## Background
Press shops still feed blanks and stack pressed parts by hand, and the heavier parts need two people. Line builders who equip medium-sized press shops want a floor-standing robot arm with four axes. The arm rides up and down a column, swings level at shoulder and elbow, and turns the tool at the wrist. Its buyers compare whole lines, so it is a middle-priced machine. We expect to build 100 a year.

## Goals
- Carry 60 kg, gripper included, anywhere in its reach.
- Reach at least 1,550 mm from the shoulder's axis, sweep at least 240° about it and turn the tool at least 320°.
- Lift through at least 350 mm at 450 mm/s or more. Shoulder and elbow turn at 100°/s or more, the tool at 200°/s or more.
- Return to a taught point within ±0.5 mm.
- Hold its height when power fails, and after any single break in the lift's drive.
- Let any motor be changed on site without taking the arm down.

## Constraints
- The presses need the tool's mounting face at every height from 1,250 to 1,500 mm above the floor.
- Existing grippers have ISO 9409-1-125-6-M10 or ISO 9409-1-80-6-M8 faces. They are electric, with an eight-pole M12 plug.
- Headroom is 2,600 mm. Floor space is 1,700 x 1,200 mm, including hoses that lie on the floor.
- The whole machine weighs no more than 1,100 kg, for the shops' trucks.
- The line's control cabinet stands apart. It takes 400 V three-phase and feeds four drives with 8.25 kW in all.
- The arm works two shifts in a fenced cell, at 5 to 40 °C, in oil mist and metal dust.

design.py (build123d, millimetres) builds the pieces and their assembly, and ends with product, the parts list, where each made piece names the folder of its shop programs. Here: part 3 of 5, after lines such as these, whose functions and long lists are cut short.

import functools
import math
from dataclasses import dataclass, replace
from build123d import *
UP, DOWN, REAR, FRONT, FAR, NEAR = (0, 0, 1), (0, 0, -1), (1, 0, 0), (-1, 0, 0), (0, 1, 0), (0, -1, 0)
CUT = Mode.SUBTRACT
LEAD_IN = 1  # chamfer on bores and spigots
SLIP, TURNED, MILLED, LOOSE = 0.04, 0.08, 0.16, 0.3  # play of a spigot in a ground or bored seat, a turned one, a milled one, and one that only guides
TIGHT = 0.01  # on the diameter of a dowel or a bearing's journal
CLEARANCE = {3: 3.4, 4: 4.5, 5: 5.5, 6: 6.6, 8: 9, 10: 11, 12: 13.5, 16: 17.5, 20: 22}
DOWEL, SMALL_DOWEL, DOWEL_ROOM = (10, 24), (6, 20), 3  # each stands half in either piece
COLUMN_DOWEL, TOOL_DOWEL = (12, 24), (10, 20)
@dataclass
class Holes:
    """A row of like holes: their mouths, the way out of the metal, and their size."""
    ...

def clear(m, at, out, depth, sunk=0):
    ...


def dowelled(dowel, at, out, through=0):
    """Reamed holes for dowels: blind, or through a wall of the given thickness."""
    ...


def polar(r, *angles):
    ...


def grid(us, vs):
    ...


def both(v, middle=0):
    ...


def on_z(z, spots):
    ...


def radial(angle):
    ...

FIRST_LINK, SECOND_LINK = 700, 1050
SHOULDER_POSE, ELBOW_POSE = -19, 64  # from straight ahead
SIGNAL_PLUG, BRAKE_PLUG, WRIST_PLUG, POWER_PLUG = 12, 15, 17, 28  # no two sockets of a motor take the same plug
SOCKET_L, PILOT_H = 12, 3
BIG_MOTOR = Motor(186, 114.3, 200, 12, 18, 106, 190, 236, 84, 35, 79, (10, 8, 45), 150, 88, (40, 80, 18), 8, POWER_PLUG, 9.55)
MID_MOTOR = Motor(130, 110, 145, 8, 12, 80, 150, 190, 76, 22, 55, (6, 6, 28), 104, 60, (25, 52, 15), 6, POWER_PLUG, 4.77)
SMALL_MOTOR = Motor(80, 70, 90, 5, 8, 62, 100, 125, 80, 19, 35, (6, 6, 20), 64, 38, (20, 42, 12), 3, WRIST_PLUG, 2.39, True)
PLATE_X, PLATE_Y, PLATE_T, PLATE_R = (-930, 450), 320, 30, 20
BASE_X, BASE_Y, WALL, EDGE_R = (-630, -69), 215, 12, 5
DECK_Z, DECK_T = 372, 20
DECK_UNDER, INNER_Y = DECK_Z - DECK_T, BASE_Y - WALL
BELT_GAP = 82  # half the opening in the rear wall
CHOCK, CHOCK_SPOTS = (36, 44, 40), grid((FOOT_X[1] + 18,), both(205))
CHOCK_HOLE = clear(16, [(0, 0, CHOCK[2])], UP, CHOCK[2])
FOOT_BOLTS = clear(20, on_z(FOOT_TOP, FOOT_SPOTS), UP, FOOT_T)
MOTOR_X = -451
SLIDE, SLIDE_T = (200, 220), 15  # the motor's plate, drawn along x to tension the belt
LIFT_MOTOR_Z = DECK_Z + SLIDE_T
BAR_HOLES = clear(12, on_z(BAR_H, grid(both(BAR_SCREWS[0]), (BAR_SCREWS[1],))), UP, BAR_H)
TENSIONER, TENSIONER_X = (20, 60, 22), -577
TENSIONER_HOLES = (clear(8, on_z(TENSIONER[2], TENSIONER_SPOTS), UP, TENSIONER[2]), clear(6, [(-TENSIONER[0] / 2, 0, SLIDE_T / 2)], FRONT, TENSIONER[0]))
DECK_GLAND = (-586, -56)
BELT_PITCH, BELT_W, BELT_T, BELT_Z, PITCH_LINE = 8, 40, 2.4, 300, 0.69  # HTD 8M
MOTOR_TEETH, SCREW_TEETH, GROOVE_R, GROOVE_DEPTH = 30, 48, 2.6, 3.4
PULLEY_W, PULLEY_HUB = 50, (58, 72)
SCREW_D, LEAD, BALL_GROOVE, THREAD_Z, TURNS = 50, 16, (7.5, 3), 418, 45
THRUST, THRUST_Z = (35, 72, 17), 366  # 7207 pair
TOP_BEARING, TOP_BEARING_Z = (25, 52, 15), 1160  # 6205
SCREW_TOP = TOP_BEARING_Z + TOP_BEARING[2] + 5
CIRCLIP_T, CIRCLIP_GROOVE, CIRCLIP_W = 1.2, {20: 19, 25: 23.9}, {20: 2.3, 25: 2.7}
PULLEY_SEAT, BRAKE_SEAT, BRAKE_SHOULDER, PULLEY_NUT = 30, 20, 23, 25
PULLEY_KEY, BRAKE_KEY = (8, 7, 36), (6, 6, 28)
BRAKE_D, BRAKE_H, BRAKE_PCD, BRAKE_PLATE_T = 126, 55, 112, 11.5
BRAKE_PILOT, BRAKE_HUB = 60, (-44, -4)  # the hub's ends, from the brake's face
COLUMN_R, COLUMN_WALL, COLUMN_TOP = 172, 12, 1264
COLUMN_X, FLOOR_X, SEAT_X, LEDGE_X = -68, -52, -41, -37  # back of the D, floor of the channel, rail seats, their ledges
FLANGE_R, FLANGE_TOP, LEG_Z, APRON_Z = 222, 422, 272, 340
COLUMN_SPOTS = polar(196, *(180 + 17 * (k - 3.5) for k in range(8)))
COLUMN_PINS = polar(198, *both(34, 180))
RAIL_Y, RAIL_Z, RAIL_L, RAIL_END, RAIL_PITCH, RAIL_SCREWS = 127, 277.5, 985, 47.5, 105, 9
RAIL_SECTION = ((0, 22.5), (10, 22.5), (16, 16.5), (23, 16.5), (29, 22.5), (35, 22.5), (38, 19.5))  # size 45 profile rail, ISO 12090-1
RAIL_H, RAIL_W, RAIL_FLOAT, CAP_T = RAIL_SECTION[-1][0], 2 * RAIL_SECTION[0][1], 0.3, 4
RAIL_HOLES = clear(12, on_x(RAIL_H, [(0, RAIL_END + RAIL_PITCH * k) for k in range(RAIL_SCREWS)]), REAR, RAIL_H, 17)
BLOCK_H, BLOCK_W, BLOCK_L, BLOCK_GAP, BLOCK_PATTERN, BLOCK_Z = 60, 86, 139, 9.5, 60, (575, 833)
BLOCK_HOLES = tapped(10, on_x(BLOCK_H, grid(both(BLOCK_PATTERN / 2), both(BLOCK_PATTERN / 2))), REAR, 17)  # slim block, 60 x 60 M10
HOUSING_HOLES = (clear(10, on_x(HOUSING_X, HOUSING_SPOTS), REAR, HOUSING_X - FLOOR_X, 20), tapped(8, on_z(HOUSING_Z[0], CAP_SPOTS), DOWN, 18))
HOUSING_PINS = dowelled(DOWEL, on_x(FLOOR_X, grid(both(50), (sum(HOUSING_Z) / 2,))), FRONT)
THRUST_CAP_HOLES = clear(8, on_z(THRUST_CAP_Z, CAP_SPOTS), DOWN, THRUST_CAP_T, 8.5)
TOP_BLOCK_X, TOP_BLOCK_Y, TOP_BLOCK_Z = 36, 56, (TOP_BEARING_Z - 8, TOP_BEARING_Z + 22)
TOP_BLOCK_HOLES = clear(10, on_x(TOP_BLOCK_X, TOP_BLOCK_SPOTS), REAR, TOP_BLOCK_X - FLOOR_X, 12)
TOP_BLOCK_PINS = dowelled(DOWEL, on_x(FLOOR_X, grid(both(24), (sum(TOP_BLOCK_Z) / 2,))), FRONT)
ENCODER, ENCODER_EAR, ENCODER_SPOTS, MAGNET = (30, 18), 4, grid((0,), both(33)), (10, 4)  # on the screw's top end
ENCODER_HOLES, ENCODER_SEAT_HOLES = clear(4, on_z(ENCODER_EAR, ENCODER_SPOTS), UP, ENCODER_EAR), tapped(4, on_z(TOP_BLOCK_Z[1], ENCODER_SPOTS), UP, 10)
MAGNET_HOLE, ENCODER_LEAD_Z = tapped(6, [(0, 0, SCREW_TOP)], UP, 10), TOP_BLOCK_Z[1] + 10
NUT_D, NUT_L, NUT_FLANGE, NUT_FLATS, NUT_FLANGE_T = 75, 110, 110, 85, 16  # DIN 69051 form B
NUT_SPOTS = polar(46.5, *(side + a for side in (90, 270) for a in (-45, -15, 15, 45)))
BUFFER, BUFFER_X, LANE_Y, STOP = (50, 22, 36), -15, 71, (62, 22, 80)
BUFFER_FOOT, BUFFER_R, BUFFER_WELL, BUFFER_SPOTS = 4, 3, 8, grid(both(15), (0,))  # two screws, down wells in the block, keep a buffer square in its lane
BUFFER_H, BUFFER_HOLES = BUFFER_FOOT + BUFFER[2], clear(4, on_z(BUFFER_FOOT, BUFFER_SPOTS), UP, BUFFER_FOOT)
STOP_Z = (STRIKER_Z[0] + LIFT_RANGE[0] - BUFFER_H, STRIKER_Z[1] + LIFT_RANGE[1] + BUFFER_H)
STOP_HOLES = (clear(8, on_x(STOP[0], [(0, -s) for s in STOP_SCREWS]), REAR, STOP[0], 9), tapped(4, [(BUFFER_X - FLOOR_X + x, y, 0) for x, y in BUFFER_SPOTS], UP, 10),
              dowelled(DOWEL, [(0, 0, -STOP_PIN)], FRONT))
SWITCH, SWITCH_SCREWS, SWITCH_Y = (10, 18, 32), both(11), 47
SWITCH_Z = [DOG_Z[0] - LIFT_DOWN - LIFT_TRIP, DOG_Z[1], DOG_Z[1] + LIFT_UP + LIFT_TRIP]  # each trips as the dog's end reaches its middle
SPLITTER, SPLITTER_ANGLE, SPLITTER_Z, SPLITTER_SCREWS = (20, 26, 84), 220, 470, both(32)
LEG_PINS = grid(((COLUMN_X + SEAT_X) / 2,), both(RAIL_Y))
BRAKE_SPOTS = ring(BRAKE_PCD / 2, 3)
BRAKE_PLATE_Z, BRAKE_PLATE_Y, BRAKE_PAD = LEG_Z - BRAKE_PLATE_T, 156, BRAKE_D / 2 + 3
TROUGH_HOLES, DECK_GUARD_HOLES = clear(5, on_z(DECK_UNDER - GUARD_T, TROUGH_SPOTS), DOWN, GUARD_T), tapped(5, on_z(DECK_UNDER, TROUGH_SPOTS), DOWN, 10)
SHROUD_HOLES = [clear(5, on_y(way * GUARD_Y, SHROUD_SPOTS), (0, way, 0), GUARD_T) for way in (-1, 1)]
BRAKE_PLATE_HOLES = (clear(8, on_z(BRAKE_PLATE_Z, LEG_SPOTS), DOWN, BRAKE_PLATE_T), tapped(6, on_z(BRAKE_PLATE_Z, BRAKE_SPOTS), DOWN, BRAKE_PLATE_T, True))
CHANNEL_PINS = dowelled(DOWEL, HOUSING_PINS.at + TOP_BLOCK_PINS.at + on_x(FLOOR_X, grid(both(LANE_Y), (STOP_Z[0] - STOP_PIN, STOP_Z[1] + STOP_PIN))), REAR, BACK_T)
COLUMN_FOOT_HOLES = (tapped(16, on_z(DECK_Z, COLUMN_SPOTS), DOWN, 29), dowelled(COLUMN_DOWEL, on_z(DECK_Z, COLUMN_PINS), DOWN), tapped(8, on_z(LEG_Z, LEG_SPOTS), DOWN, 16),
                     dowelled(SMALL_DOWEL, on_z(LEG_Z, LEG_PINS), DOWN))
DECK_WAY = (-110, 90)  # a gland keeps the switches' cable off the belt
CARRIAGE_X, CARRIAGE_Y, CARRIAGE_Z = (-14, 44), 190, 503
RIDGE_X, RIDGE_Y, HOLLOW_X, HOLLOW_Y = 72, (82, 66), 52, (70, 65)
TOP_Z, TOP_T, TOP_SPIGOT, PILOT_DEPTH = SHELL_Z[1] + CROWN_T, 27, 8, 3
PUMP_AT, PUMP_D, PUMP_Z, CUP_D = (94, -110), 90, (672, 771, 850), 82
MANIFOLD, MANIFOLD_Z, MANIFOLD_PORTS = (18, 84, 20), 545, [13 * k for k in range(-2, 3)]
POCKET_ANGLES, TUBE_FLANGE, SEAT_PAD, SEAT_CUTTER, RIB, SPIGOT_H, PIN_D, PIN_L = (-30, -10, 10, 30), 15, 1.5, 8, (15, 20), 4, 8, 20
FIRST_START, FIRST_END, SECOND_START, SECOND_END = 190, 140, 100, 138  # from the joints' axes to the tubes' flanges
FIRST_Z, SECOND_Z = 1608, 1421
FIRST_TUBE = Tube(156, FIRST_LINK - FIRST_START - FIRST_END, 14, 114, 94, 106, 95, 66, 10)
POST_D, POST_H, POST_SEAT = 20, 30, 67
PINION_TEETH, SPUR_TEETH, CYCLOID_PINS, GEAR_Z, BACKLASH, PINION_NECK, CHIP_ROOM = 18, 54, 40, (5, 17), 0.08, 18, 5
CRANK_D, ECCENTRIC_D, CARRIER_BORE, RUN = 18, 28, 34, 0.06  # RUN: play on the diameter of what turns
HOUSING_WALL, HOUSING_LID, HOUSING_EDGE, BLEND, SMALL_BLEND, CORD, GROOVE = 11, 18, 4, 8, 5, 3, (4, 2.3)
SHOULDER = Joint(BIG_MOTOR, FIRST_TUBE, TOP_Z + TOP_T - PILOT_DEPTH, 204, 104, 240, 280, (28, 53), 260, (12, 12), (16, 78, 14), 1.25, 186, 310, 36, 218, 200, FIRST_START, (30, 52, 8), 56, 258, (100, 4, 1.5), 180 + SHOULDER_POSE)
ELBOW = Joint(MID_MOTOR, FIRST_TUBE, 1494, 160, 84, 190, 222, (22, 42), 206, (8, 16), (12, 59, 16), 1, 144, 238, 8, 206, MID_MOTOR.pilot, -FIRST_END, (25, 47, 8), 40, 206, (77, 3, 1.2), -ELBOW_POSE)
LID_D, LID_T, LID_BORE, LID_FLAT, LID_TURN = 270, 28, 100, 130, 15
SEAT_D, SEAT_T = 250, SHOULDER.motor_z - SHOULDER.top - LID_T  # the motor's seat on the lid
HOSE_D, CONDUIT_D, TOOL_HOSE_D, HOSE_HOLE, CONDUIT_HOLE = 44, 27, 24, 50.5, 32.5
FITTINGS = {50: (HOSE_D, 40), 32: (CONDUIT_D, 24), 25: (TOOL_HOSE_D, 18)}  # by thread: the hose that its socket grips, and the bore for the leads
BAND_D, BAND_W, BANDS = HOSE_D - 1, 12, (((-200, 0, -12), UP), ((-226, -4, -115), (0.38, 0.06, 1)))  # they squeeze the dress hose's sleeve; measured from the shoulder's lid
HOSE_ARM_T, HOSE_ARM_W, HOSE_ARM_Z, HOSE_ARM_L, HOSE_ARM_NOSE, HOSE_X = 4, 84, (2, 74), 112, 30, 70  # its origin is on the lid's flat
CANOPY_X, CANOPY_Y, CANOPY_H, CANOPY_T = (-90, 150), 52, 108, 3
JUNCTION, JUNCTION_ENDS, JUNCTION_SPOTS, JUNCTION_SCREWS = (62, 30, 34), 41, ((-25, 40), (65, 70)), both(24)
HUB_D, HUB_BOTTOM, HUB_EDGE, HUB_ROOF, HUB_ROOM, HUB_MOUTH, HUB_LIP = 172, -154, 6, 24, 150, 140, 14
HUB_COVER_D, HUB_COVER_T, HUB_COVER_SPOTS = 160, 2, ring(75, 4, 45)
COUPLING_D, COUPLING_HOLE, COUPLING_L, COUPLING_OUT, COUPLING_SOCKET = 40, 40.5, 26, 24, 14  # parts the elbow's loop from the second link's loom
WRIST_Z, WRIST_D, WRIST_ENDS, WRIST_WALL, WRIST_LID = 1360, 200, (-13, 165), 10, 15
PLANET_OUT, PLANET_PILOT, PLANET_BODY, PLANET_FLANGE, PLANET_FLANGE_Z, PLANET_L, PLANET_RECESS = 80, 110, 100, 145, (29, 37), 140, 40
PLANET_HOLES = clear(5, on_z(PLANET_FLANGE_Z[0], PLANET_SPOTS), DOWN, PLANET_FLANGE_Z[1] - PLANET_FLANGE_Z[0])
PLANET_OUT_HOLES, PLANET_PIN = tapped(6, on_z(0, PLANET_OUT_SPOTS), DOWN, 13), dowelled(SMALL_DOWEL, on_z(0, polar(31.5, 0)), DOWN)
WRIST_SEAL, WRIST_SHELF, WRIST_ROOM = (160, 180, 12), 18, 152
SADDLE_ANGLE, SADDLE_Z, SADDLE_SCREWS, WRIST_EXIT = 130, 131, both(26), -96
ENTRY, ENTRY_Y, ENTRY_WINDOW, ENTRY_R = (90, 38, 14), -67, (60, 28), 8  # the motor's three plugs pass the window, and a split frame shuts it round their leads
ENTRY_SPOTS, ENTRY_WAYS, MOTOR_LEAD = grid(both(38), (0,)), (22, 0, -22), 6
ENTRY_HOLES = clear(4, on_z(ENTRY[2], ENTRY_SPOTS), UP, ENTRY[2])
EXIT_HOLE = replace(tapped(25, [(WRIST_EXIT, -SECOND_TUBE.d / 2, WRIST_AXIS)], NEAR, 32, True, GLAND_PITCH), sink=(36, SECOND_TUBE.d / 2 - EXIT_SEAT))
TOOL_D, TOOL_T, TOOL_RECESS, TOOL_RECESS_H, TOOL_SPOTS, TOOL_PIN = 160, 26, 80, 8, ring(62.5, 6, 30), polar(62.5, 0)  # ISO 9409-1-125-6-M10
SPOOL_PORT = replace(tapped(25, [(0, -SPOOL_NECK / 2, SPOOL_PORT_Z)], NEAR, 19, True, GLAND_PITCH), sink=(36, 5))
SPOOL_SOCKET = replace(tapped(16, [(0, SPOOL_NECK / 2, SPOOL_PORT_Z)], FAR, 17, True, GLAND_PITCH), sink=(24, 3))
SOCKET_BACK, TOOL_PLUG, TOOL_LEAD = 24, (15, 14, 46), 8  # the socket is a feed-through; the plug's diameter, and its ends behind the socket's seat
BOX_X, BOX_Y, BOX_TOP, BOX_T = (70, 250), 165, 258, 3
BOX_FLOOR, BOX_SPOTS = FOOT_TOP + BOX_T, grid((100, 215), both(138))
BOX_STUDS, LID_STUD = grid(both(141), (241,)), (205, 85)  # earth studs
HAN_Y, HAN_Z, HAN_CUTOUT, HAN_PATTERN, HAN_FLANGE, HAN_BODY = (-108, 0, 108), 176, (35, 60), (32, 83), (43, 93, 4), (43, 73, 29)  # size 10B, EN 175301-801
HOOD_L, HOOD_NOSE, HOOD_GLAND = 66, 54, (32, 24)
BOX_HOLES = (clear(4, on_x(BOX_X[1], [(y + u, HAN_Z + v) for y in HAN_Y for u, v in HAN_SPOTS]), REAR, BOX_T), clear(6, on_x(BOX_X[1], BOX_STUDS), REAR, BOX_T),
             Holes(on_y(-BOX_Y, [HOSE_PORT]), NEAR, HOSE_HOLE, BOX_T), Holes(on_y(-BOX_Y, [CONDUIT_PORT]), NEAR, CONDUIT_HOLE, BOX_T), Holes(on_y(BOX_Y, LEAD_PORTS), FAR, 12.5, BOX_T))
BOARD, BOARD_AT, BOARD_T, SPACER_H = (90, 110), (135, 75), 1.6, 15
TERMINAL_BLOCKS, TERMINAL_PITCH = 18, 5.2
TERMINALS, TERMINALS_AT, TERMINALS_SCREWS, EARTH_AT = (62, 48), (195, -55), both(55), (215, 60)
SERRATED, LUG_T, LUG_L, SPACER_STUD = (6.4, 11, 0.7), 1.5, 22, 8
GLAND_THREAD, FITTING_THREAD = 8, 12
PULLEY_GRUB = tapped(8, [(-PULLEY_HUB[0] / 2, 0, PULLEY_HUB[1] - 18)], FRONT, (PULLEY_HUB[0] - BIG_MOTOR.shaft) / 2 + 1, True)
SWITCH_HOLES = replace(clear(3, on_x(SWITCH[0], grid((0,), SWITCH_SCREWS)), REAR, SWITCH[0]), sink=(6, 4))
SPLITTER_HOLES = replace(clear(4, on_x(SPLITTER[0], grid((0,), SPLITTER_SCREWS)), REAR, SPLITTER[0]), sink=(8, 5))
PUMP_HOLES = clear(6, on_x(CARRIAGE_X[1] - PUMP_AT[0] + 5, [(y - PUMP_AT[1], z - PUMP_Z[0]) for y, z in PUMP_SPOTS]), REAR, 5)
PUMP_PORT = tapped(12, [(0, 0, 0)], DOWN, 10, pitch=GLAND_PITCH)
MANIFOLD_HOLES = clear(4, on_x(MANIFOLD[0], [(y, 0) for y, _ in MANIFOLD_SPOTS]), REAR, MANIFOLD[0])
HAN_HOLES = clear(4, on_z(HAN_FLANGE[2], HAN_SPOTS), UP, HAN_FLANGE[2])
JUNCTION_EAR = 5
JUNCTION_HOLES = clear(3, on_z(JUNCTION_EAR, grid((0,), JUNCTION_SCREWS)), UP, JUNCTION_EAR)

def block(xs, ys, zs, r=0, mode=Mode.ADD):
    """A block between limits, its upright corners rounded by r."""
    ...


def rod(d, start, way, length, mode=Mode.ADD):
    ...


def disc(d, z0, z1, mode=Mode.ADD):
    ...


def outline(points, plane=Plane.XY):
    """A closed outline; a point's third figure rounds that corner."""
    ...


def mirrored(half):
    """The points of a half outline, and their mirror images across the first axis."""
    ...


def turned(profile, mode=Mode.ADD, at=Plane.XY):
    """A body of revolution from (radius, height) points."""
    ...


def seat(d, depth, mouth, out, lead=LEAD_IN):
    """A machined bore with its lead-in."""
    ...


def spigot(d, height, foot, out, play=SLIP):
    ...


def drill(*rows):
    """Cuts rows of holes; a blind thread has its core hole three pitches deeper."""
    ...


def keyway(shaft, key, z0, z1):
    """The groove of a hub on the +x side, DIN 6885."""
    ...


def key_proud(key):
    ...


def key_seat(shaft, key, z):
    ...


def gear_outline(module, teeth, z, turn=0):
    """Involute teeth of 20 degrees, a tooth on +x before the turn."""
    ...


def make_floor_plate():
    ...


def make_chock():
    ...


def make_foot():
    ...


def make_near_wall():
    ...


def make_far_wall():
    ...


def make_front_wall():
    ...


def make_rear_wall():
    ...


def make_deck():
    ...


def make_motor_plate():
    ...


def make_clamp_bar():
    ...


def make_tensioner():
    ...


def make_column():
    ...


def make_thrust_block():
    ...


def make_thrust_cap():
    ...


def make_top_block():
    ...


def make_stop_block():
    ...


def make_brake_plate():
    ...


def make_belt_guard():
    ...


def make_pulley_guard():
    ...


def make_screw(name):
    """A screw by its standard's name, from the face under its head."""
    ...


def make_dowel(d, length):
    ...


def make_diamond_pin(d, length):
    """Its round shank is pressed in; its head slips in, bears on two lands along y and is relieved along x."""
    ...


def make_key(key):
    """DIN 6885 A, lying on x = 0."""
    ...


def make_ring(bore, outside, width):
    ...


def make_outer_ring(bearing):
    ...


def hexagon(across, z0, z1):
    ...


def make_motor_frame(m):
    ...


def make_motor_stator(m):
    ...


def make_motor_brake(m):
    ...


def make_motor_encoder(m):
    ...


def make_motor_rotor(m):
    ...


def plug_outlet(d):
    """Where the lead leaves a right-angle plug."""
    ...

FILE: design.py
def make_plug(d):
    reach, _, high = plug_outlet(d)
    with BuildPart() as plug:
        disc(d + 7, 2, SOCKET_L + 2)
        disc(d + 2, SOCKET_L, high + d / 2 + 3)
        rod(d, (0, 0, high), REAR, reach)
        rod(d + 4, (reach, 0, high), FRONT, 0.4 * d + 2)
        disc(d, 2, SOCKET_L, CUT)
    return plug.part


# ================================================================ bought: reducers
def make_reducer_case(j):
    pin_ring, pin, _ = j.cycloid
    with BuildPart() as case:
        disc(j.case - SLIP, 8, j.length - 6)
        chamfer(case.edges().filter_by(GeomType.CIRCLE), LEAD_IN)
        disc(j.flange_d, *j.flange)
        low, high = both(GROOVE[0] / 2, j.case_ring[1])
        turned([(j.case / 2, low), (j.case / 2, high), (j.case / 2 - GROOVE[1], high), (j.case / 2 - GROOVE[1], low)], CUT)
        disc(j.case - 20, 8, 36, CUT)
        disc(j.case - 20, j.length - 26, j.length, CUT)
        with BuildSketch(Plane.XY.offset(36)):
            Circle(pin_ring)
            with PolarLocations(pin_ring, CYCLOID_PINS, -j.pose):
                Circle(pin, mode=CUT)
        extrude(amount=j.length - 62, mode=CUT)
        drill(j.case_holes, dowelled(SMALL_DOWEL, j.case_pin.at, UP, j.flange[1] - j.flange[0]))
    return case.part


def make_reducer_carrier(j):
    r, journal, (pillar_d, pillars) = (j.carrier - SLIP) / 2, (j.carrier - RUN) / 2 - 10, j.pillars
    with BuildPart() as carrier:
        turned([(0, 0), (r - LEAD_IN, 0), (r, LEAD_IN), (r, 19.95), (journal, 19.95), (journal, j.length - 9.95), (r - 3, j.length - 9.95), (r - 3, j.length), (0, j.length)])
        with BuildSketch(Plane.XY.offset(38)):
            Circle(r)
            with Locations(*pillars):
                Circle(pillar_d / 2, mode=CUT)
        extrude(amount=j.length - 66, mode=CUT)
        disc(CARRIER_BORE, 0, j.length, CUT)
        drill(Holes(on_z(0, j.crank_spots), DOWN, CRANK_D, j.length, sink=(j.module * (SPUR_TEETH + 2) + 3, GEAR_Z[1] + 0.1)), j.out_holes, dowelled(DOWEL, on_z(0, j.out_pin), DOWN))
    return carrier.part


def make_reducer_crank(j):
    """With its spur gear; 54 teeth repeat every third of a turn, so the three cranks are alike."""
    with BuildPart() as crank:
        extrude(gear_outline(j.module, SPUR_TEETH, GEAR_Z[0], 180 / SPUR_TEETH), GEAR_Z[1] - GEAR_Z[0])
        disc(CRANK_D - RUN, GEAR_Z[0] - 2, j.length - 2)
        for (z0, z1), way in zip(j.discs, (1, -1)):
            rod(ECCENTRIC_D - RUN, (way * j.cycloid[2], 0, z0), UP, z1 - z0)
    return crank.part


def make_reducer_disc(j, upper):
    """A cycloid disc about its own centre; the upper one runs half a turn behind."""
    (pin_ring, pin, e), n, (z0, z1), (pillar_d, pillars) = j.cycloid, CYCLOID_PINS, j.discs[upper], j.pillars

    def flank(t):
        centre = Vector(pin_ring * math.cos(t) - e * math.cos(n * t), pin_ring * math.sin(t) - e * math.sin(n * t))
        normal = Vector(pin_ring * math.cos(t) - e * n * math.cos(n * t), pin_ring * math.sin(t) - e * n * math.sin(n * t)).normalized()
        return (centre - normal * (pin + 0.2)) * (-1 if upper else 1)

    points = [flank(2 * math.pi * k / (8 * (n - 1))) for k in range(8 * (n - 1) + 1)]
    with BuildPart() as wheel:
        with BuildSketch(Plane.XY.offset(z0)):
            with BuildLine():
                for k in range(0, len(points) - 1, 2):
                    ThreePointArc(*points[k:k + 3])
            make_face()
            Circle(CARRIER_BORE / 2, mode=CUT)
            with Locations(*j.crank_spots):
                Circle(ECCENTRIC_D / 2, mode=CUT)
            with Locations(*pillars):
                Circle(pillar_d / 2 + e + 0.5, mode=CUT)
        extrude(amount=z1 - z0)
    return wheel.part


def make_planetary_case():
    with BuildPart() as case:
        disc(PLANET_PILOT - SLIP, 7, PLANET_FLANGE_Z[1] + WRIST_SHELF)
        disc(PLANET_FLANGE, *PLANET_FLANGE_Z)
        disc(PLANET_BODY, 7, PLANET_L)
        turned([(0, 7), (41, 7), (41, 12), (50, 12), (50, 26), (41, 26), (41, 116), (18, 116), (18, PLANET_L), (0, PLANET_L)], CUT)
        drill(PLANET_HOLES)
    return case.part

def make_planetary_output():
    journal = 37 - RUN / 2
    with BuildPart() as output:
        turned([(0, 0), (PLANET_OUT / 2, 0), (PLANET_OUT / 2, 11.95), (journal, 11.95), (journal, 26.05), (40.5, 26.05), (40.5, 105), (0, 105)])
        seat(PLANET_RECESS, SPIGOT_H + 2, (0, 0, 0), DOWN)
        disc(14, 60, 105, CUT)
        drill(PLANET_OUT_HOLES, PLANET_PIN)
    return output.part


def make_planetary_input():
    hub, top, m = 18 - RUN / 2, WRIST_ENDS[1] - 6, SMALL_MOTOR
    with BuildPart() as sun:
        turned([(0, 62), (6.9, 62), (6.9, 105.1), (24, 105.1), (24, 115.95), (hub, 115.95), (hub, top), (0, top)])
        seat(m.shaft, m.shaft_l - 4, (0, 0, top), UP)
        keyway(m.shaft, m.key, WRIST_ENDS[1] - m.shaft_l, top)
    return sun.part


# ================================================================ bought: lift
def make_rail():
    with BuildPart() as rail:
        extrude(outline(mirrored(RAIL_SECTION)), RAIL_L, dir=UP)
        drill(RAIL_HOLES)
    return rail.part


def make_rail_cap():
    with BuildPart() as cap:
        disc(RAIL_HOLES.sink[0] + 0.08, 0, CAP_T)
    return cap.part


def make_guide_block():
    with BuildPart() as runner:
        block((BLOCK_GAP, BLOCK_H - 1), both(BLOCK_W / 2 - 1), both(BLOCK_L / 2), 3)
        block((BLOCK_GAP, BLOCK_H), both(BLOCK_W / 2), both(0.35 * BLOCK_L))
        extrude(outline(mirrored([(x + 0.05 * (x == RAIL_H), y + 0.05) for x, y in RAIL_SECTION])), BLOCK_L, both=True, mode=CUT)
        drill(BLOCK_HOLES)
    return runner.part


def make_ball_screw():
    r, (width, depth), top = SCREW_D / 2, BALL_GROOVE, THREAD_Z + TURNS * LEAD
    half, bearings, pulley = 180 * width / LEAD, THRUST_Z + 2 * THRUST[2], BELT_Z + PULLEY_W / 2
    with BuildSketch(Plane.XY.offset(THREAD_Z)) as section:
        with BuildLine():
            Spline(*(polar(r - depth * (1 - (k / 4) ** 2), half * k / 4)[0] for k in range(-4, 5)))
            ThreePointArc(*polar(r, half, 180, -half))
        make_face()
    start = section.sketch.face()
    turn = Solid.extrude_linear_with_rotation(start, (0, 0, THREAD_Z), (0, 0, LEAD), 360).faces().filter_by(GeomType.PLANE, reverse=True)
    thread = Solid(Shell([start, Pos(0, 0, TURNS * LEAD) * start, *(Pos(0, 0, k * LEAD) * f for k in range(TURNS) for f in turn)])).fix()
    with BuildPart() as screw:
        end, (hub0, hub1), groove = BRAKE_PLATE_Z - BRAKE_H + 6, (BRAKE_PLATE_Z + z for z in BRAKE_HUB), CIRCLIP_T + 0.1
        turned([(0, end), (BRAKE_SEAT / 2 - 1, end), (BRAKE_SEAT / 2, end + 1), (BRAKE_SEAT / 2, hub1), (BRAKE_SHOULDER / 2, hub1), (BRAKE_SHOULDER / 2, BRAKE_PLATE_Z + 4),
                (PULLEY_NUT / 2, BRAKE_PLATE_Z + 4), (PULLEY_NUT / 2, pulley - PULLEY_W + 1),
                (PULLEY_SEAT / 2, pulley - PULLEY_W + 1), (PULLEY_SEAT / 2, pulley), (THRUST[0] / 2, pulley), (THRUST[0] / 2, THRUST_Z), ((THRUST[0] + TIGHT) / 2, THRUST_Z + 1), ((THRUST[0] + TIGHT) / 2, bearings), (21, bearings), (21, THREAD_Z), (0, THREAD_Z)])
        disc(BRAKE_SEAT, hub0 - groove, hub0, CUT)
        disc(CIRCLIP_GROOVE[BRAKE_SEAT], hub0 - groove, hub0)
        key_seat(PULLEY_SEAT, PULLEY_KEY, BELT_Z)
        key_seat(BRAKE_SEAT, BRAKE_KEY, (hub0 + hub1) / 2)
        add(thread)
        clip, journal, floor = TOP_BEARING_Z + TOP_BEARING[2], (TOP_BEARING[0] + TIGHT) / 2, CIRCLIP_GROOVE[TOP_BEARING[0]] / 2
        turned([(0, top), (16, top), (16, TOP_BEARING_Z), (journal, TOP_BEARING_Z), (journal, clip), (floor, clip), (floor, clip + groove), (journal, clip + groove), (journal, SCREW_TOP - 1), (journal - 1, SCREW_TOP), (0, SCREW_TOP)])
        drill(MAGNET_HOLE)
    return screw.part


def make_ball_nut():
    with BuildPart() as nut:
        with BuildSketch():
            Circle(NUT_FLANGE / 2)
            Rectangle(NUT_FLATS, NUT_FLANGE, mode=Mode.INTERSECT)
        extrude(amount=-NUT_FLANGE_T)
        spigot(NUT_D, NUT_L, (0, 0, 0), UP)
        disc(SCREW_D + 0.3, -NUT_FLANGE_T, NUT_L, CUT)
        drill(clear(10, on_z(-NUT_FLANGE_T, NUT_SPOTS), DOWN, NUT_FLANGE_T))
    return nut.part


def pulley_r(teeth):
    return teeth * BELT_PITCH / (2 * math.pi) - PITCH_LINE


def pulley_teeth(teeth):
    with BuildSketch(Plane.XY.offset(-PULLEY_W / 2)) as rim:
        Circle(pulley_r(teeth))
        with PolarLocations(pulley_r(teeth) - GROOVE_DEPTH + GROOVE_R + 2, teeth):
            SlotCenterToCenter(4, 2 * GROOVE_R, mode=CUT)
    extrude(rim.sketch, PULLEY_W)


def make_motor_pulley():
    m, top = BIG_MOTOR, PULLEY_HUB[1]
    with BuildPart() as pulley:
        pulley_teeth(MOTOR_TEETH)
        for z in (-PULLEY_W / 2, PULLEY_W / 2 - 2):
            disc(2 * pulley_r(MOTOR_TEETH) + 8, z, z + 2)
        disc(PULLEY_HUB[0], 0, top)
        seat(m.shaft, top + PULLEY_W / 2, (0, 0, top), UP)
        keyway(m.shaft, m.key, -PULLEY_W / 2, top)
        drill(PULLEY_GRUB)
    return pulley.part


def make_screw_pulley():
    with BuildPart() as pulley:
        pulley_teeth(SCREW_TEETH)
        disc(PULLEY_SEAT, *both(PULLEY_W / 2), CUT)
        keyway(PULLEY_SEAT, PULLEY_KEY, *both(PULLEY_W / 2))
    return pulley.part


def make_belt():  # its teeth lie in the pulleys' grooves
    small, large = pulley_r(MOTOR_TEETH), pulley_r(SCREW_TEETH)
    slant = math.degrees(math.acos((large - small) / MOTOR_X))
    with BuildPart() as belt:
        with BuildSketch():
            for t, mode in ((BELT_T, Mode.ADD), (0.02, CUT)):
                a, b = polar(large + t, slant, 0, -slant), [(x + MOTOR_X, y) for x, y in polar(small + t, -slant, 180, slant)]
                with BuildLine():
                    ThreePointArc(*a)
                    Line(a[-1], b[0])
                    ThreePointArc(*b)
                    Line(b[-1], a[0])
                make_face(mode=mode)
        extrude(amount=BELT_W / 2, both=True)
    return belt.part


def make_safety_brake():
    with BuildPart() as brake:
        disc(BRAKE_D, -BRAKE_H, 0)
        spigot(BRAKE_PILOT, SPIGOT_H, (0, 0, 0), UP)
        disc(42, -BRAKE_H, SPIGOT_H, CUT)
        disc(96, -16.2, -7.8, CUT)
        drill(clear(6, on_z(-BRAKE_H, BRAKE_SPOTS), DOWN, BRAKE_H))
    return brake.part


def make_safety_brake_rotor():
    with BuildPart() as rotor:
        disc(40, *BRAKE_HUB)
        disc(94, -16, -8)
        disc(BRAKE_SEAT, *BRAKE_HUB, CUT)
        keyway(BRAKE_SEAT, BRAKE_KEY, *BRAKE_HUB)
    return rotor.part


def make_buffer():
    with BuildPart() as buffer:
        block(both(BUFFER[0] / 2), both(BUFFER[1] / 2), (BUFFER_FOOT, BUFFER_H), BUFFER_R)
        drill(Holes(on_z(BUFFER_H, BUFFER_SPOTS), UP, BUFFER_WELL, BUFFER[2]))
    return buffer.part


def make_buffer_foot():
    with BuildPart() as foot:
        block(both(BUFFER[0] / 2), both(BUFFER[1] / 2), (0, BUFFER_FOOT), BUFFER_R)
        drill(BUFFER_HOLES)
    return foot.part


def make_screw_encoder():
    with BuildPart() as encoder:
        block(both(ENCODER[0] / 2), both(ENCODER_SPOTS[1][1] + 7), (0, ENCODER_EAR), 5)
        disc(ENCODER[0], 0, ENCODER[1])
        disc(MAGNET[0] + 6, 0, SCREW_TOP + MAGNET[1] + 1 - TOP_BLOCK_Z[1], CUT)
        drill(ENCODER_HOLES)
    return encoder.part


def make_encoder_magnet():
    with BuildPart() as actuator:
        hexagon(MAGNET[0], 0, MAGNET[1])
        disc(MAGNET_HOLE.d, -8, 0)
    return actuator.part


def make_switch():
    with BuildPart() as switch:
        block((0, SWITCH[0]), both(SWITCH[1] / 2), both(SWITCH[2] / 2))
        drill(SWITCH_HOLES)
    return switch.part


def make_splitter():
    with BuildPart() as splitter:
        block((0, SPLITTER[0]), both(SPLITTER[1] / 2), both(SPLITTER[2] / 2), 2)
        rod(14, (SPLITTER[0] / 2, 0, 0), UP, SPLITTER[2] / 2 + 18)
        drill(SPLITTER_HOLES)
    return splitter.part


def make_grease_pump():
    r, high, back = PUMP_D / 2, PUMP_Z[1] - PUMP_Z[0], CARRIAGE_X[1] - PUMP_AT[0]
    with BuildPart() as pump:
        turned([(0, 0), (r - 8, 0), (r - 1, 8), (r - 1, high - 9), (r, high - 8), (r, high), (0, high)])
        block((back, back + 5), both(22), (-18, 60))
        block((back, 0), both(22), (8, 60))
        block((0, r), both(20), (18, high - 12), 3)
        drill(PUMP_HOLES, PUMP_PORT)
    return pump.part


def make_grease_cup():
    with BuildPart() as cup:
        disc(CUP_D, 0, PUMP_Z[2] - PUMP_Z[1])
        fillet(cup.edges().sort_by(Axis.Z)[-1], 5)
        disc(CUP_D - 6, 0, PUMP_Z[2] - PUMP_Z[1] - 4, CUT)
    return cup.part


def make_grease_pouch():
    with BuildPart() as pouch:
        disc(CUP_D - 8, 0, 30)
        for k in range(4):
            turned([(0, 30 + 9 * k), (26, 30 + 9 * k), (33, 34.5 + 9 * k), (26, 39 + 9 * k), (0, 39 + 9 * k)])
    return pouch.part


def make_pump_panel():
    with BuildPart() as panel:
        block((0, 2), both(17), (50, 85))
        for y in (-14, 0, 14):
            rod(13, (0, y, 37), REAR, 4)
        block((0, 1), both(17), (30, 50))
    return panel.part


def make_pump_union():
    with BuildPart() as union:
        disc(12, -8, 0)
        hexagon(21, 0, 42)
        hexagon(14, 42, 62)
        disc(11, 62, 82)
        disc(4, -8, 82, CUT)
    return union.part


def make_manifold():
    with BuildPart() as manifold:
        block((0, MANIFOLD[0]), both(MANIFOLD[1] / 2), both(MANIFOLD[2] / 2))
        for y in MANIFOLD_PORTS:
            rod(10, (MANIFOLD[0] / 2, y, 0), UP, MANIFOLD[2] / 2 + 18)
        drill(MANIFOLD_HOLES)
    return manifold.part


# ================================================================ bought: wiring
def gland_h(d):
    return {12: 22, 25: 32, 32: 36, 50: 44}[d]


def make_gland(d, bore):
    with BuildPart() as gland:
        disc(d, -FITTING_THREAD if d in FITTINGS else -GLAND_THREAD, 0)
        hexagon(1.25 * d, 0, 0.16 * gland_h(d))
        turned([(0, 0), (d / 2, 0), (d / 2, 0.3 * gland_h(d)), (0.68 * d, 0.3 * gland_h(d)), (0.68 * d, 0.75 * gland_h(d)), (0.54 * d, gland_h(d)), (0, gland_h(d))])
        disc(bore, -2 * GLAND_THREAD, gland_h(d), CUT)
    return gland.part


def socket_floor(d):
    return 0.4 * gland_h(d)


def make_fitting(d):
    """A conduit fitting: the hose ends in its socket, and only the leads pass its thread. The socket's claws are left out."""
    hose, bore = FITTINGS[d]
    with BuildPart() as fitting:
        add(make_gland(d, bore))
        disc(hose, socket_floor(d), gland_h(d), CUT)
    return fitting.part


def make_hub_socket():
    with BuildPart() as receptacle:
        hexagon(COUPLING_D + 6, 0, 3)
        disc(COUPLING_D, -FITTING_THREAD, 0)
        disc(COUPLING_D - 4, -COUPLING_L, 0)
        disc(COUPLING_D - 8, -18, 3, CUT)
    return receptacle.part


def make_hub_plug():
    with BuildPart() as plug:
        turned([(0, -18), (COUPLING_D / 2 - 4, -18), (COUPLING_D / 2 - 4, 3), (COUPLING_D / 2, 3), (COUPLING_D / 2, COUPLING_OUT - 8), (CONDUIT_D / 2 + 3, COUPLING_OUT), (0, COUPLING_OUT)])
        disc(CONDUIT_D, COUPLING_OUT - COUPLING_SOCKET, COUPLING_OUT, CUT)
    return plug.part


def make_cable_entry():
    with BuildPart() as frame:
        block(both(ENTRY[0] / 2), both(ENTRY[1] / 2), (0, ENTRY[2]), ENTRY_R)
        drill(ENTRY_HOLES, Holes(on_z(ENTRY[2], grid(ENTRY_WAYS, (0,))), UP, MOTOR_LEAD, ENTRY[2]))
    return frame.part


def make_hose_band():
    with BuildPart() as band:
        disc(BAND_D + 1.6, *both(BAND_W / 2))
        block((-BAND_D / 2 - 8, 0), both(9), both(BAND_W / 2), 2)  # the worm's housing
        disc(BAND_D, *both(BAND_W / 2), CUT)
    return band.part


def make_gland_nut(d):
    return make_nut(d, 1.2 * d + 3, 5)


def make_tool_socket():
    with BuildPart() as panel_socket:
        disc(SPOOL_SOCKET.d, -GLAND_THREAD, 0)
        disc(SIGNAL_PLUG, -SOCKET_BACK, 0)
        hexagon(19, 0, 4)
        disc(SIGNAL_PLUG, 4, 14)
        disc(8.2, 7, 14, CUT)
        block((3, 4.2), both(0.8), (7, 14))  # key
    return panel_socket.part


def make_tool_plug():
    d, front, back = TOOL_PLUG
    with BuildPart() as plug:
        turned([(0, -front), (d / 2, -front), (d / 2, 8 - back), (TOOL_LEAD / 2 + 1, -back), (0, -back)])
        disc(SIGNAL_PLUG, -SOCKET_BACK, -front, CUT)
    return plug.part


def make_nut(d, across, high):
    with BuildPart() as nut:
        hexagon(across, 0, high)
        disc(d, 0, high, CUT)
    return nut.part


def make_saddle():
    r = TOOL_HOSE_D / 2
    with BuildPart() as saddle:
        block(both(SADDLE_SCREWS[1] + 7), both(9), (0, 2), 4)
        for radius, mode in ((r + 2, Mode.ADD), (r, CUT)):
            rod(2 * radius, (0, -9, r), FAR, 18, mode)
            block(both(radius), both(9), (0, r), mode=mode)
        block(both(r), both(9), (-2, 0), mode=CUT)
        drill(clear(5, on_z(2, grid(SADDLE_SCREWS, (0,))), UP, 2))
    return saddle.part


def make_bulkhead():
    with BuildPart() as housing:
        block(both(HAN_FLANGE[0] / 2), both(HAN_FLANGE[1] / 2), (0, HAN_FLANGE[2]), 4)
        block(both(HAN_BODY[0] / 2), both(HAN_BODY[1] / 2), (0, HAN_BODY[2]), 5)
        block(both(HAN_CUTOUT[0] / 2 - 1), both(HAN_CUTOUT[1] / 2 - 1), (-18, 0))
        for y in both(HAN_BODY[1] / 2 + 4):  # locking levers
            block(both(11), both(5, y), (14, HAN_BODY[2]), 2)
        drill(HAN_HOLES)
    return housing.part


def make_hood():
    with BuildPart() as hood:
        for z, length in ((0, HAN_BODY[1]), (HOOD_L, HOOD_NOSE)):
            with BuildSketch(Plane.XY.offset(z)):
                RectangleRounded(HAN_BODY[0], length, 5)
        loft()
        block(both(HAN_BODY[0] / 2 + 1.5), both(HAN_BODY[1] / 2 + 1.5), (0, 7), 6)
        with Locations(*((x, 0, z) for x, z in grid(both(HAN_BODY[0] / 2), range(16, 58, 6)))):  # grip grooves
            Box(1.6, HOOD_NOSE - 12, 2, mode=CUT)
    return hood.part


def make_hood_gland():
    with BuildPart() as gland:
        hexagon(HOOD_GLAND[0] + 4, 0, 7)
        turned([(0, 0), (HOOD_GLAND[0] / 2 + 2, 0), (HOOD_GLAND[0] / 2 + 2, HOOD_GLAND[1] - 6), (HOOD_GLAND[0] / 2 - 2, HOOD_GLAND[1]), (0, HOOD_GLAND[1])])
    return gland.part


def make_junction():
    with BuildPart() as junction:
        block(both(JUNCTION[0] / 2), both(JUNCTION[1] / 2), (0, JUNCTION[2]), 4)
        block(both(8), both(JUNCTION_SCREWS[1] + 6), (0, JUNCTION_EAR), 2)
        rod(JUNCTION[1] - 2, (-JUNCTION_ENDS, 0, JUNCTION[2] / 2), REAR, 2 * JUNCTION_ENDS)
        drill(JUNCTION_HOLES)
    return junction.part


def terminal_y(k):
    return (k - (TERMINAL_BLOCKS - 1) / 2) * TERMINAL_PITCH


def make_terminals():
    with BuildPart() as strip:
        block(both(17.5), both(TERMINALS_SCREWS[1] + 8), (0, 2))
        for k in range(TERMINAL_BLOCKS):
            block(both(TERMINALS[0] / 2), both(TERMINAL_PITCH / 2 - 0.1, terminal_y(k)), (2, TERMINALS[1]))
        drill(clear(5, on_z(2, grid((0,), TERMINALS_SCREWS)), UP, 2))
    return strip.part


def make_earth_lug():
    with BuildPart() as lug:
        disc(13, 0, LUG_T)
        block((0, 14), both(3), (0, LUG_T))
        rod(6, (LUG_L, 0, 3), FRONT, 10)
        disc(CLEARANCE[6], 0, LUG_T, CUT)
    return lug.part


def make_spacer():
    with BuildPart() as spacer:
        hexagon(5.5, 0, SPACER_H)
        disc(3, -SPACER_STUD, 0)
        disc(3, SPACER_H - 8, SPACER_H, CUT)
    return spacer.part


# ================================================================ assembly
# Socket cap screws are of class 12.9. All screws are set with thread-locking compound, except the earth screws, which go in dry on bare metal and serrated washers.
# A ring of liquid gasket round each output screw, between the clamped faces, keeps the reducer's grease from its hole; the connector box is bedded on sealant.
SCREWS = {
    "Foot bolt": "ISO4762 M20x60", "Chock screw": "ISO4762 M16x65", "Column screw": "ISO4762 M16x45", "Rail screw": "ISO4762 M12x40", "Thrust block screw": "ISO4762 M10x90",
    "Thrust cap screw": "ISO4762 M8x20", "Top block screw": "ISO4762 M10x90", "Stop screw": "ISO4762 M8x65", "Buffer screw": "ISO4762 M4x12", "Switch screw": "ISO4762 M3x12", "Splitter screw": "ISO4762 M4x25",
    "Brake plate screw": "ISO4762 M8x25", "Brake screw": "ISO4762 M6x65", "Guard screw": "ISO7380 M5x10", "Lift motor screw": "ISO4762 M12x30", "Clamp bar screw": "ISO4762 M12x45", "Tensioner screw": "ISO4762 M8x40",
    "Draw screw": "ISO4762 M6x45", "Pulley set screw": "ISO4026 M8x10", "Box screw": "ISO4762 M6x12", "Box lid screw": "ISO7380 M4x10", "Bulkhead screw": "ISO4762 M4x12",
    "Board screw": "ISO4762 M3x8", "Terminal screw": "ISO4762 M5x12", "Earth screw": "ISO4762 M6x16", "Earth stud": "ISO7380 M6x12", "Encoder screw": "ISO4762 M4x12", "Entry screw": "ISO4762 M4x25",
    "Block screw": "ISO4762 M10x30", "Bracket screw": "ISO4762 M10x25", "Ball nut screw": "ISO4762 M10x30", "Striker screw": "ISO4762 M8x30", "Collar screw": "ISO4762 M10x30",
    "Crown screw": "ISO4762 M12x40", "Pump screw": "ISO4762 M6x16", "Manifold screw": "ISO4762 M4x25", "Rating plate screw": "ISO7380 M3x6",
    "Shoulder output screw": "ISO4762 M16x55", "Shoulder case screw": "ISO4762 M12x45", "Lid screw": "ISO4762 M10x35",
    "Shoulder motor screw": "ISO4762 M12x45", "Hose arm screw": "ISO4762 M8x16", "First tube screw": "ISO4762 M10x30", "Canopy screw": "ISO4762 M6x45",
    "Junction screw": "ISO4762 M3x8", "Elbow case screw": "ISO4762 M8x35", "Elbow motor screw": "ISO4762 M8x25", "Shoulder set screw": "ISO4026 M6x8", "Elbow set screw": "ISO4026 M6x8",
    "Elbow output screw": "ISO4762 M12x40", "Hub cover screw": "ISO7380 M4x10", "Second tube screw": "ISO4762 M8x30", "Wrist reducer screw": "ISO4762 M5x18",
    "Wrist motor screw": "ISO4762 M5x18", "Saddle screw": "ISO7380 M5x10", "Tool flange screw": "ISO4762 M6x22", "Spool screw": "ISO4762 M10x25"}
COUNT = {}


def put(name, piece, *places):
    """A copy of a piece at each place."""
    COUNT[name] = COUNT.get(name, 0) + len(places)
    return [place * piece for place in places]


def screws(name, holes, *frames, washer=0):
    """The screws of a row of holes, for each place at which their piece stands."""
    return put(name, make_screw(SCREWS[name]), *(frame * s for frame in frames or [Location()] for s in holes.seats(washer)))


def grub(name, hole, shaft, frame):
    """A set screw with its tip on a shaft."""
    length = int(SCREWS[name].rpartition("x")[2])
    return put(name, make_screw(SCREWS[name]), frame * hole.seats(shaft / 2 + length + hole.at[0][0])[0])


def facing(at, out, x=None):
    return Plane(at, x_dir=x, z_dir=out).location


def dowels(dowel, holes, frame=Location()):
    """The places of the dowels that stand half in a row of holes."""
    return [frame * s for s in holes.seats(-dowel[1] / 2)]


def relieved(dowel, mouth, out, toward):
    """The place of a diamond pin whose shank stands in a hole, relieved toward the round fit that it works with."""
    return facing(mouth, out, toward) * Pos(0, 0, -dowel[1] / 2)


def on_key(shaft, key, z):
    return Pos(shaft / 2 + key_proud(key) - key[1], 0, z)


def plug_places(m, frame, outlets):
    return [frame * facing(foot, FRONT, outlet) for (foot, _), outlet in zip(m.sockets, outlets)]


def copies(*names):
    return [c for n in names for c in ([n] if n[-1].isdigit() and "-" in n else [f"{n}-{k + 1}" for k in range(COUNT[n])])]


def spot(frame, *point):
    return [round(v, 2) for v in (frame * Pos(*point)).position]


def way(frame, direction):
    return [round(v, 4) for v in (frame * Pos(*direction)).position - frame.position]


if __name__ == "__main__":
    here = Location()
    first = Rot(0, 0, 180 + SHOULDER_POSE)
    second = first * Pos(FIRST_LINK, 0, 0) * Rot(0, 0, ELBOW_POSE)
    shoulder_out, shoulder = Pos(0, 0, SHOULDER.face), first * Pos(0, 0, SHOULDER.face)
    elbow, hub = first * Pos(FIRST_LINK, 0, ELBOW.face), second * Pos(0, 0, ELBOW.face)
    wrist = second * Pos(SECOND_LINK, 0, WRIST_Z)
    spool = wrist * Pos(0, 0, -TOOL_T)
    first_tube, second_tube = first * facing((FIRST_START, 0, FIRST_Z), REAR, FAR), second * facing((SECOND_START, 0, SECOND_Z), REAR, FAR)
    slide, barrel_top, lid = Pos(MOTOR_X, 0, DECK_Z), Pos(0, 0, TOP_Z), shoulder * Location((0, 0, SHOULDER.top), (0, 0, LID_TURN))
    hose_arm, hub_cover = lid * Pos(-LID_FLAT, 0, 0), hub * Pos(0, 0, HUB_BOTTOM)
    canopy = first * Pos(FIRST_START + FIRST_TUBE.length / 2, 0, FIRST_Z + POST_SEAT + POST_H)
    lift_motor, shoulder_motor, elbow_motor, wrist_motor = Pos(MOTOR_X, 0, LIFT_MOTOR_Z), lid * Pos(0, 0, LID_T + SEAT_T), elbow * Pos(0, 0, ELBOW.motor_z), wrist * Location((0, 0, WRIST_ENDS[1]), (0, 0, 90))
    shoulder_rotor, elbow_rotor = shoulder_out * Pos(0, 0, SHOULDER.motor_z), hub * Pos(0, 0, ELBOW.motor_z)
    lift_plugs, shoulder_plugs = plug_places(BIG_MOTOR, lift_motor, (DOWN, DOWN, NEAR)), plug_places(BIG_MOTOR, shoulder_motor, (NEAR, FAR, NEAR))
    elbow_plugs, wrist_plugs = plug_places(MID_MOTOR, elbow_motor, (DOWN, DOWN, NEAR)), plug_places(SMALL_MOTOR, wrist_motor, (DOWN, DOWN, FAR))
    rails = [Pos(SEAT_X, y, RAIL_Z) for y in both(RAIL_Y)]
    bars = [slide, slide * Rot(0, 0, 180)]
    chocks = [Pos(x, y, PLATE_T) for x, y in CHOCK_SPOTS]
    stops = [Location((FLOOR_X, y, z), (turn, 0, 0)) for z, turn in zip(STOP_Z, (0, 180)) for y in both(LANE_Y)]
    buffers = [stop * Pos(BUFFER_X - FLOOR_X, 0, 0) for stop in stops]
    switches = [Pos(FLOOR_X, SWITCH_Y, z) for z in SWITCH_Z]
    splitter, tensioner, brake = Rot(0, 0, SPLITTER_ANGLE) * Pos(COLUMN_R, 0, SPLITTER_Z), Pos(TENSIONER_X, 0, DECK_Z), Pos(0, 0, BRAKE_PLATE_Z)
    pump, manifold, board, terminals = Pos(*PUMP_AT, PUMP_Z[0]), Pos(RIDGE_X, 0, MANIFOLD_Z), Pos(*BOARD_AT, BOX_FLOOR + SPACER_H), Pos(*TERMINALS_AT, BOX_FLOOR)
    bulkheads = [facing((BOX_X[1], y, HAN_Z), REAR, FAR) for y in HAN_Y]
    junctions = [canopy * facing((x, CANOPY_T - CANOPY_Y, z), FAR, FRONT) for x, z in JUNCTION_SPOTS]
    saddle = wrist * facing((*polar(WRIST_D / 2, SADDLE_ANGLE)[0], SADDLE_Z), radial(SADDLE_ANGLE), UP)
    box_hose, box_conduit, box_leads = BOX_HOLES[2].seats()[0], BOX_HOLES[3].seats()[0], BOX_HOLES[4].seats()
    arm_hose, deck_gland = hose_arm * facing((-HOSE_X, 0, HOSE_ARM_Z[1] - HOSE_ARM_T), DOWN), facing((*DECK_GLAND, DECK_UNDER), DOWN)
    arm_leads, deck_leads = hose_arm * Pos(-HOSE_X, 0, HOSE_ARM_Z[1] - HOSE_ARM_T + FITTING_THREAD), Pos(*DECK_GLAND, DECK_UNDER + FITTING_THREAD)
    coupling, entry, encoder = hub_cover * facing((0, 0, -HUB_COVER_T), DOWN, REAR), wrist * Pos(0, ENTRY_Y, WRIST_ENDS[1]), Pos(0, 0, TOP_BLOCK_Z[1])
    wrist_exit, spool_port = wrist * EXIT_HOLE.seats()[0], spool * SPOOL_PORT.seats()[0]
    tool_socket, deck_lead = spool * SPOOL_SOCKET.seats()[0], facing((*DECK_WAY, DECK_UNDER), DOWN)
    bands = [lid * facing(at, along, Vector(FRONT).project_to_plane(Plane(at, z_dir=along))) for at, along in BANDS]
    # The earth points, each on the bare inside of its sheet with x toward its lead: on the foot, two on the box's back, and under the lid
    earths = [facing((*EARTH_AT, BOX_FLOOR), UP, FAR), *(facing((BOX_X[1] - BOX_T, y, z), FRONT, DOWN) for y, z in BOX_STUDS), facing((*LID_STUD, BOX_TOP - BOX_T), DOWN, FRONT)]
    lugs = [earth * Pos(0, 0, SERRATED[2]) for earth in earths]
    behind = lambda t: Pos(0, 0, -t - 5)
    big, mid, small = ([make(m) for make in (make_motor_frame, make_motor_stator, make_motor_brake, make_motor_encoder, make_motor_rotor)] + [make_ring(*m.bearing)] for m in (BIG_MOTOR, MID_MOTOR, SMALL_MOTOR))
    tie = lambda m: make_screw(f"ISO4762 M{m.tie}x{4 * m.tie}")
    ties = lambda m, *frames: [f * Pos(x, y, m.frame) for f in frames for x, y in m.tie_spots]
    journals = lambda m, *frames: [f * Pos(0, 0, z) for f in frames for z in (2, m.frame)]
    fixings = lambda m: clear(m.screw, on_z(m.flange, m.spots), UP, m.flange)
    main_bearings = lambda j, frame: (make_ring(j.carrier - 20, j.case - 20, 16), *(frame * Pos(0, 0, z) for z in (20, j.length - 26)))
    pins = lambda t, frame: [frame * Pos(*t.pin[0], z - PIN_L / 2) for z in (0, t.length)]
    far_pins = [row.at[1] for row in (HOUSING_PINS, TOP_BLOCK_PINS)]

    assembly = Compound(children=[
        *put("Floor plate", make_floor_plate(), here),  # Floor plate
        *put("Chock", make_chock(), *chocks),  # Chock
        *screws("Chock screw", CHOCK_HOLE, *chocks),  # Chock screw
        *put("Foot", make_foot(), here),  # Foot
        *screws("Foot bolt", FOOT_BOLTS),  # Foot bolt
        *put("Near wall", make_near_wall(), here),  # Near wall
        *put("Far wall", make_far_wall(), here),  # Far wall
        *put("Front wall", make_front_wall(), Pos(BASE_X[0], 0, 0)),  # Front wall
        *put("Rear wall", make_rear_wall(), *(Pos(BASE_X[1], y, 0) for y in (-INNER_Y, BELT_GAP))),  # Rear wall
        *put("Deck", make_deck(), here),  # Deck
        *put("Column", make_column(), here),  # Column
        *put("Column dowel", make_dowel(*COLUMN_DOWEL), Pos(*COLUMN_PINS[1], DECK_Z - COLUMN_DOWEL[1] / 2)),  # Column dowel
        *put("Column diamond pin", make_diamond_pin(*COLUMN_DOWEL), relieved(COLUMN_DOWEL, (*COLUMN_PINS[0], DECK_Z), UP, NEAR)),  # Column diamond pin
        *screws("Column screw", clear(16, on_z(DECK_UNDER, COLUMN_SPOTS), DOWN, DECK_T)),  # Column screw
        *put("Rail", make_rail(), *rails),  # Rail
        *screws("Rail screw", RAIL_HOLES, *rails),  # Rail screw
        *put("Rail cap", make_rail_cap(), *(r * s for r in rails for s in RAIL_HOLES.seats(RAIL_HOLES.sink[1] - CAP_T))),  # Rail cap
        *put("Channel dowel", make_dowel(*DOWEL), *dowels(DOWEL, replace(CHANNEL_PINS, at=[p for p in CHANNEL_PINS.at if p not in far_pins]))),  # Channel dowel

        *put("Channel diamond pin", make_diamond_pin(*DOWEL), *(relieved(DOWEL, p, REAR, NEAR) for p in far_pins)),  # Channel diamond pin
        *put("Thrust block", make_thrust_block(), here),  # Thrust block
        *screws("Thrust block screw", HOUSING_HOLES[0]),  # Thrust block screw
        *put("Thrust cap", make_thrust_cap(), here),  # Thrust cap
        *screws("Thrust cap screw", THRUST_CAP_HOLES),  # Thrust cap screw
        *put("Thrust bearing outer ring", make_outer_ring(THRUST), *(Pos(0, 0, THRUST_Z + k * THRUST[2]) for k in range(2))),  # Thrust bearing outer ring
        *put("Top block", make_top_block(), here),  # Top block
        *screws("Top block screw", TOP_BLOCK_HOLES),  # Top block screw
        *put("Top bearing outer ring", make_outer_ring(TOP_BEARING), Pos(0, 0, TOP_BEARING_Z)),  # Top bearing outer ring
        *put("Screw encoder", make_screw_encoder(), encoder),  # Screw encoder
        *screws("Encoder screw", ENCODER_HOLES, encoder),  # Encoder screw
        *put("Stop block", make_stop_block(), *stops),  # Stop block
        *screws("Stop screw", STOP_HOLES[0], *stops),  # Stop screw
        *put("Buffer", make_buffer(), *buffers),  # Buffer
        *put("Buffer foot", make_buffer_foot(), *buffers),  # Buffer foot
        *screws("Buffer screw", BUFFER_HOLES, *buffers),  # Buffer screw
        *put("Lift switch", make_switch(), *switches),  # Lift switch
        *screws("Switch screw", SWITCH_HOLES, *switches),  # Switch screw
        *put("Switch splitter", make_splitter(), splitter),  # Switch splitter
        *screws("Splitter screw", SPLITTER_HOLES, splitter),  # Splitter screw
        *put("Brake plate", make_brake_plate(), here),  # Brake plate
        *screws("Brake plate screw", BRAKE_PLATE_HOLES[0]),  # Brake plate screw
        *put("Brake plate dowel", make_dowel(*SMALL_DOWEL), dowels(SMALL_DOWEL, COLUMN_FOOT_HOLES[3])[0]),  # Brake plate dowel
        *put("Brake plate diamond pin", make_diamond_pin(*SMALL_DOWEL), relieved(SMALL_DOWEL, (*LEG_PINS[1], LEG_Z), DOWN, NEAR)),  # Brake plate diamond pin
        *put("Safety brake", make_safety_brake(), brake),  # Safety brake
        *screws("Brake screw", clear(6, on_z(-BRAKE_H, BRAKE_SPOTS), DOWN, BRAKE_H), brake),  # Brake screw
        *put("Belt guard", make_belt_guard(), here),  # Belt guard
        *put("Pulley guard", make_pulley_guard(), here),  # Pulley guard
        *put("Guard screw", make_screw(SCREWS["Guard screw"]), *(s for row in (TROUGH_HOLES, *SHROUD_HOLES) for s in row.seats())),  # Guard screw
        *put("Motor plate", make_motor_plate(), slide),  # Motor plate
        *put("Clamp bar", make_clamp_bar(), *bars),  # Clamp bar
        *screws("Clamp bar screw", BAR_HOLES, *bars),  # Clamp bar screw
        *put("Tensioner", make_tensioner(), tensioner),  # Tensioner
        *screws("Tensioner screw", TENSIONER_HOLES[0], tensioner),  # Tensioner screw
        *screws("Draw screw", TENSIONER_HOLES[1], tensioner),  # Draw screw
        *put("Draw nut", make_nut(6, 10, 5.2), tensioner * facing((TENSIONER[0] / 2, 0, SLIDE_T / 2), REAR, FAR)),  # Draw nut
        *screws("Lift motor screw", fixings(BIG_MOTOR), lift_motor),  # Lift motor screw
        *put("Belt", make_belt(), Pos(0, 0, BELT_Z)),  # Belt
        *put("Large motor frame", big[0], lift_motor, shoulder_motor),  # Large motor frame
        *put("Large motor stator", big[1], lift_motor, shoulder_motor),  # Large motor stator
        *put("Large motor brake", big[2], lift_motor, shoulder_motor),  # Large motor brake
        *put("Large motor encoder", big[3], lift_motor, shoulder_motor),  # Large motor encoder
        *put("Large motor rotor", big[4], lift_motor, shoulder_rotor),  # Large motor rotor
        *put("Large motor bearing", big[5], *journals(BIG_MOTOR, lift_motor, shoulder_motor)),  # Large motor bearing
        *put("Large motor tie", tie(BIG_MOTOR), *ties(BIG_MOTOR, lift_motor, shoulder_motor)),  # Large motor tie
        *put("Large motor key", make_key(BIG_MOTOR.key), *(f * on_key(BIG_MOTOR.shaft, BIG_MOTOR.key, BIG_MOTOR.key_z) for f in (lift_motor, shoulder_rotor))),  # Large motor key
        *put("Power plug", make_plug(POWER_PLUG), lift_plugs[0], shoulder_plugs[0], elbow_plugs[0]),  # Power plug
        *put("Wrist power plug", make_plug(WRIST_PLUG), wrist_plugs[0]),  # Wrist power plug
        *put("Brake plug", make_plug(BRAKE_PLUG), *(p[1] for p in (lift_plugs, shoulder_plugs, elbow_plugs, wrist_plugs))),  # Brake plug
        *put("Signal plug", make_plug(SIGNAL_PLUG), *(p[2] for p in (lift_plugs, shoulder_plugs, elbow_plugs, wrist_plugs))),  # Signal plug
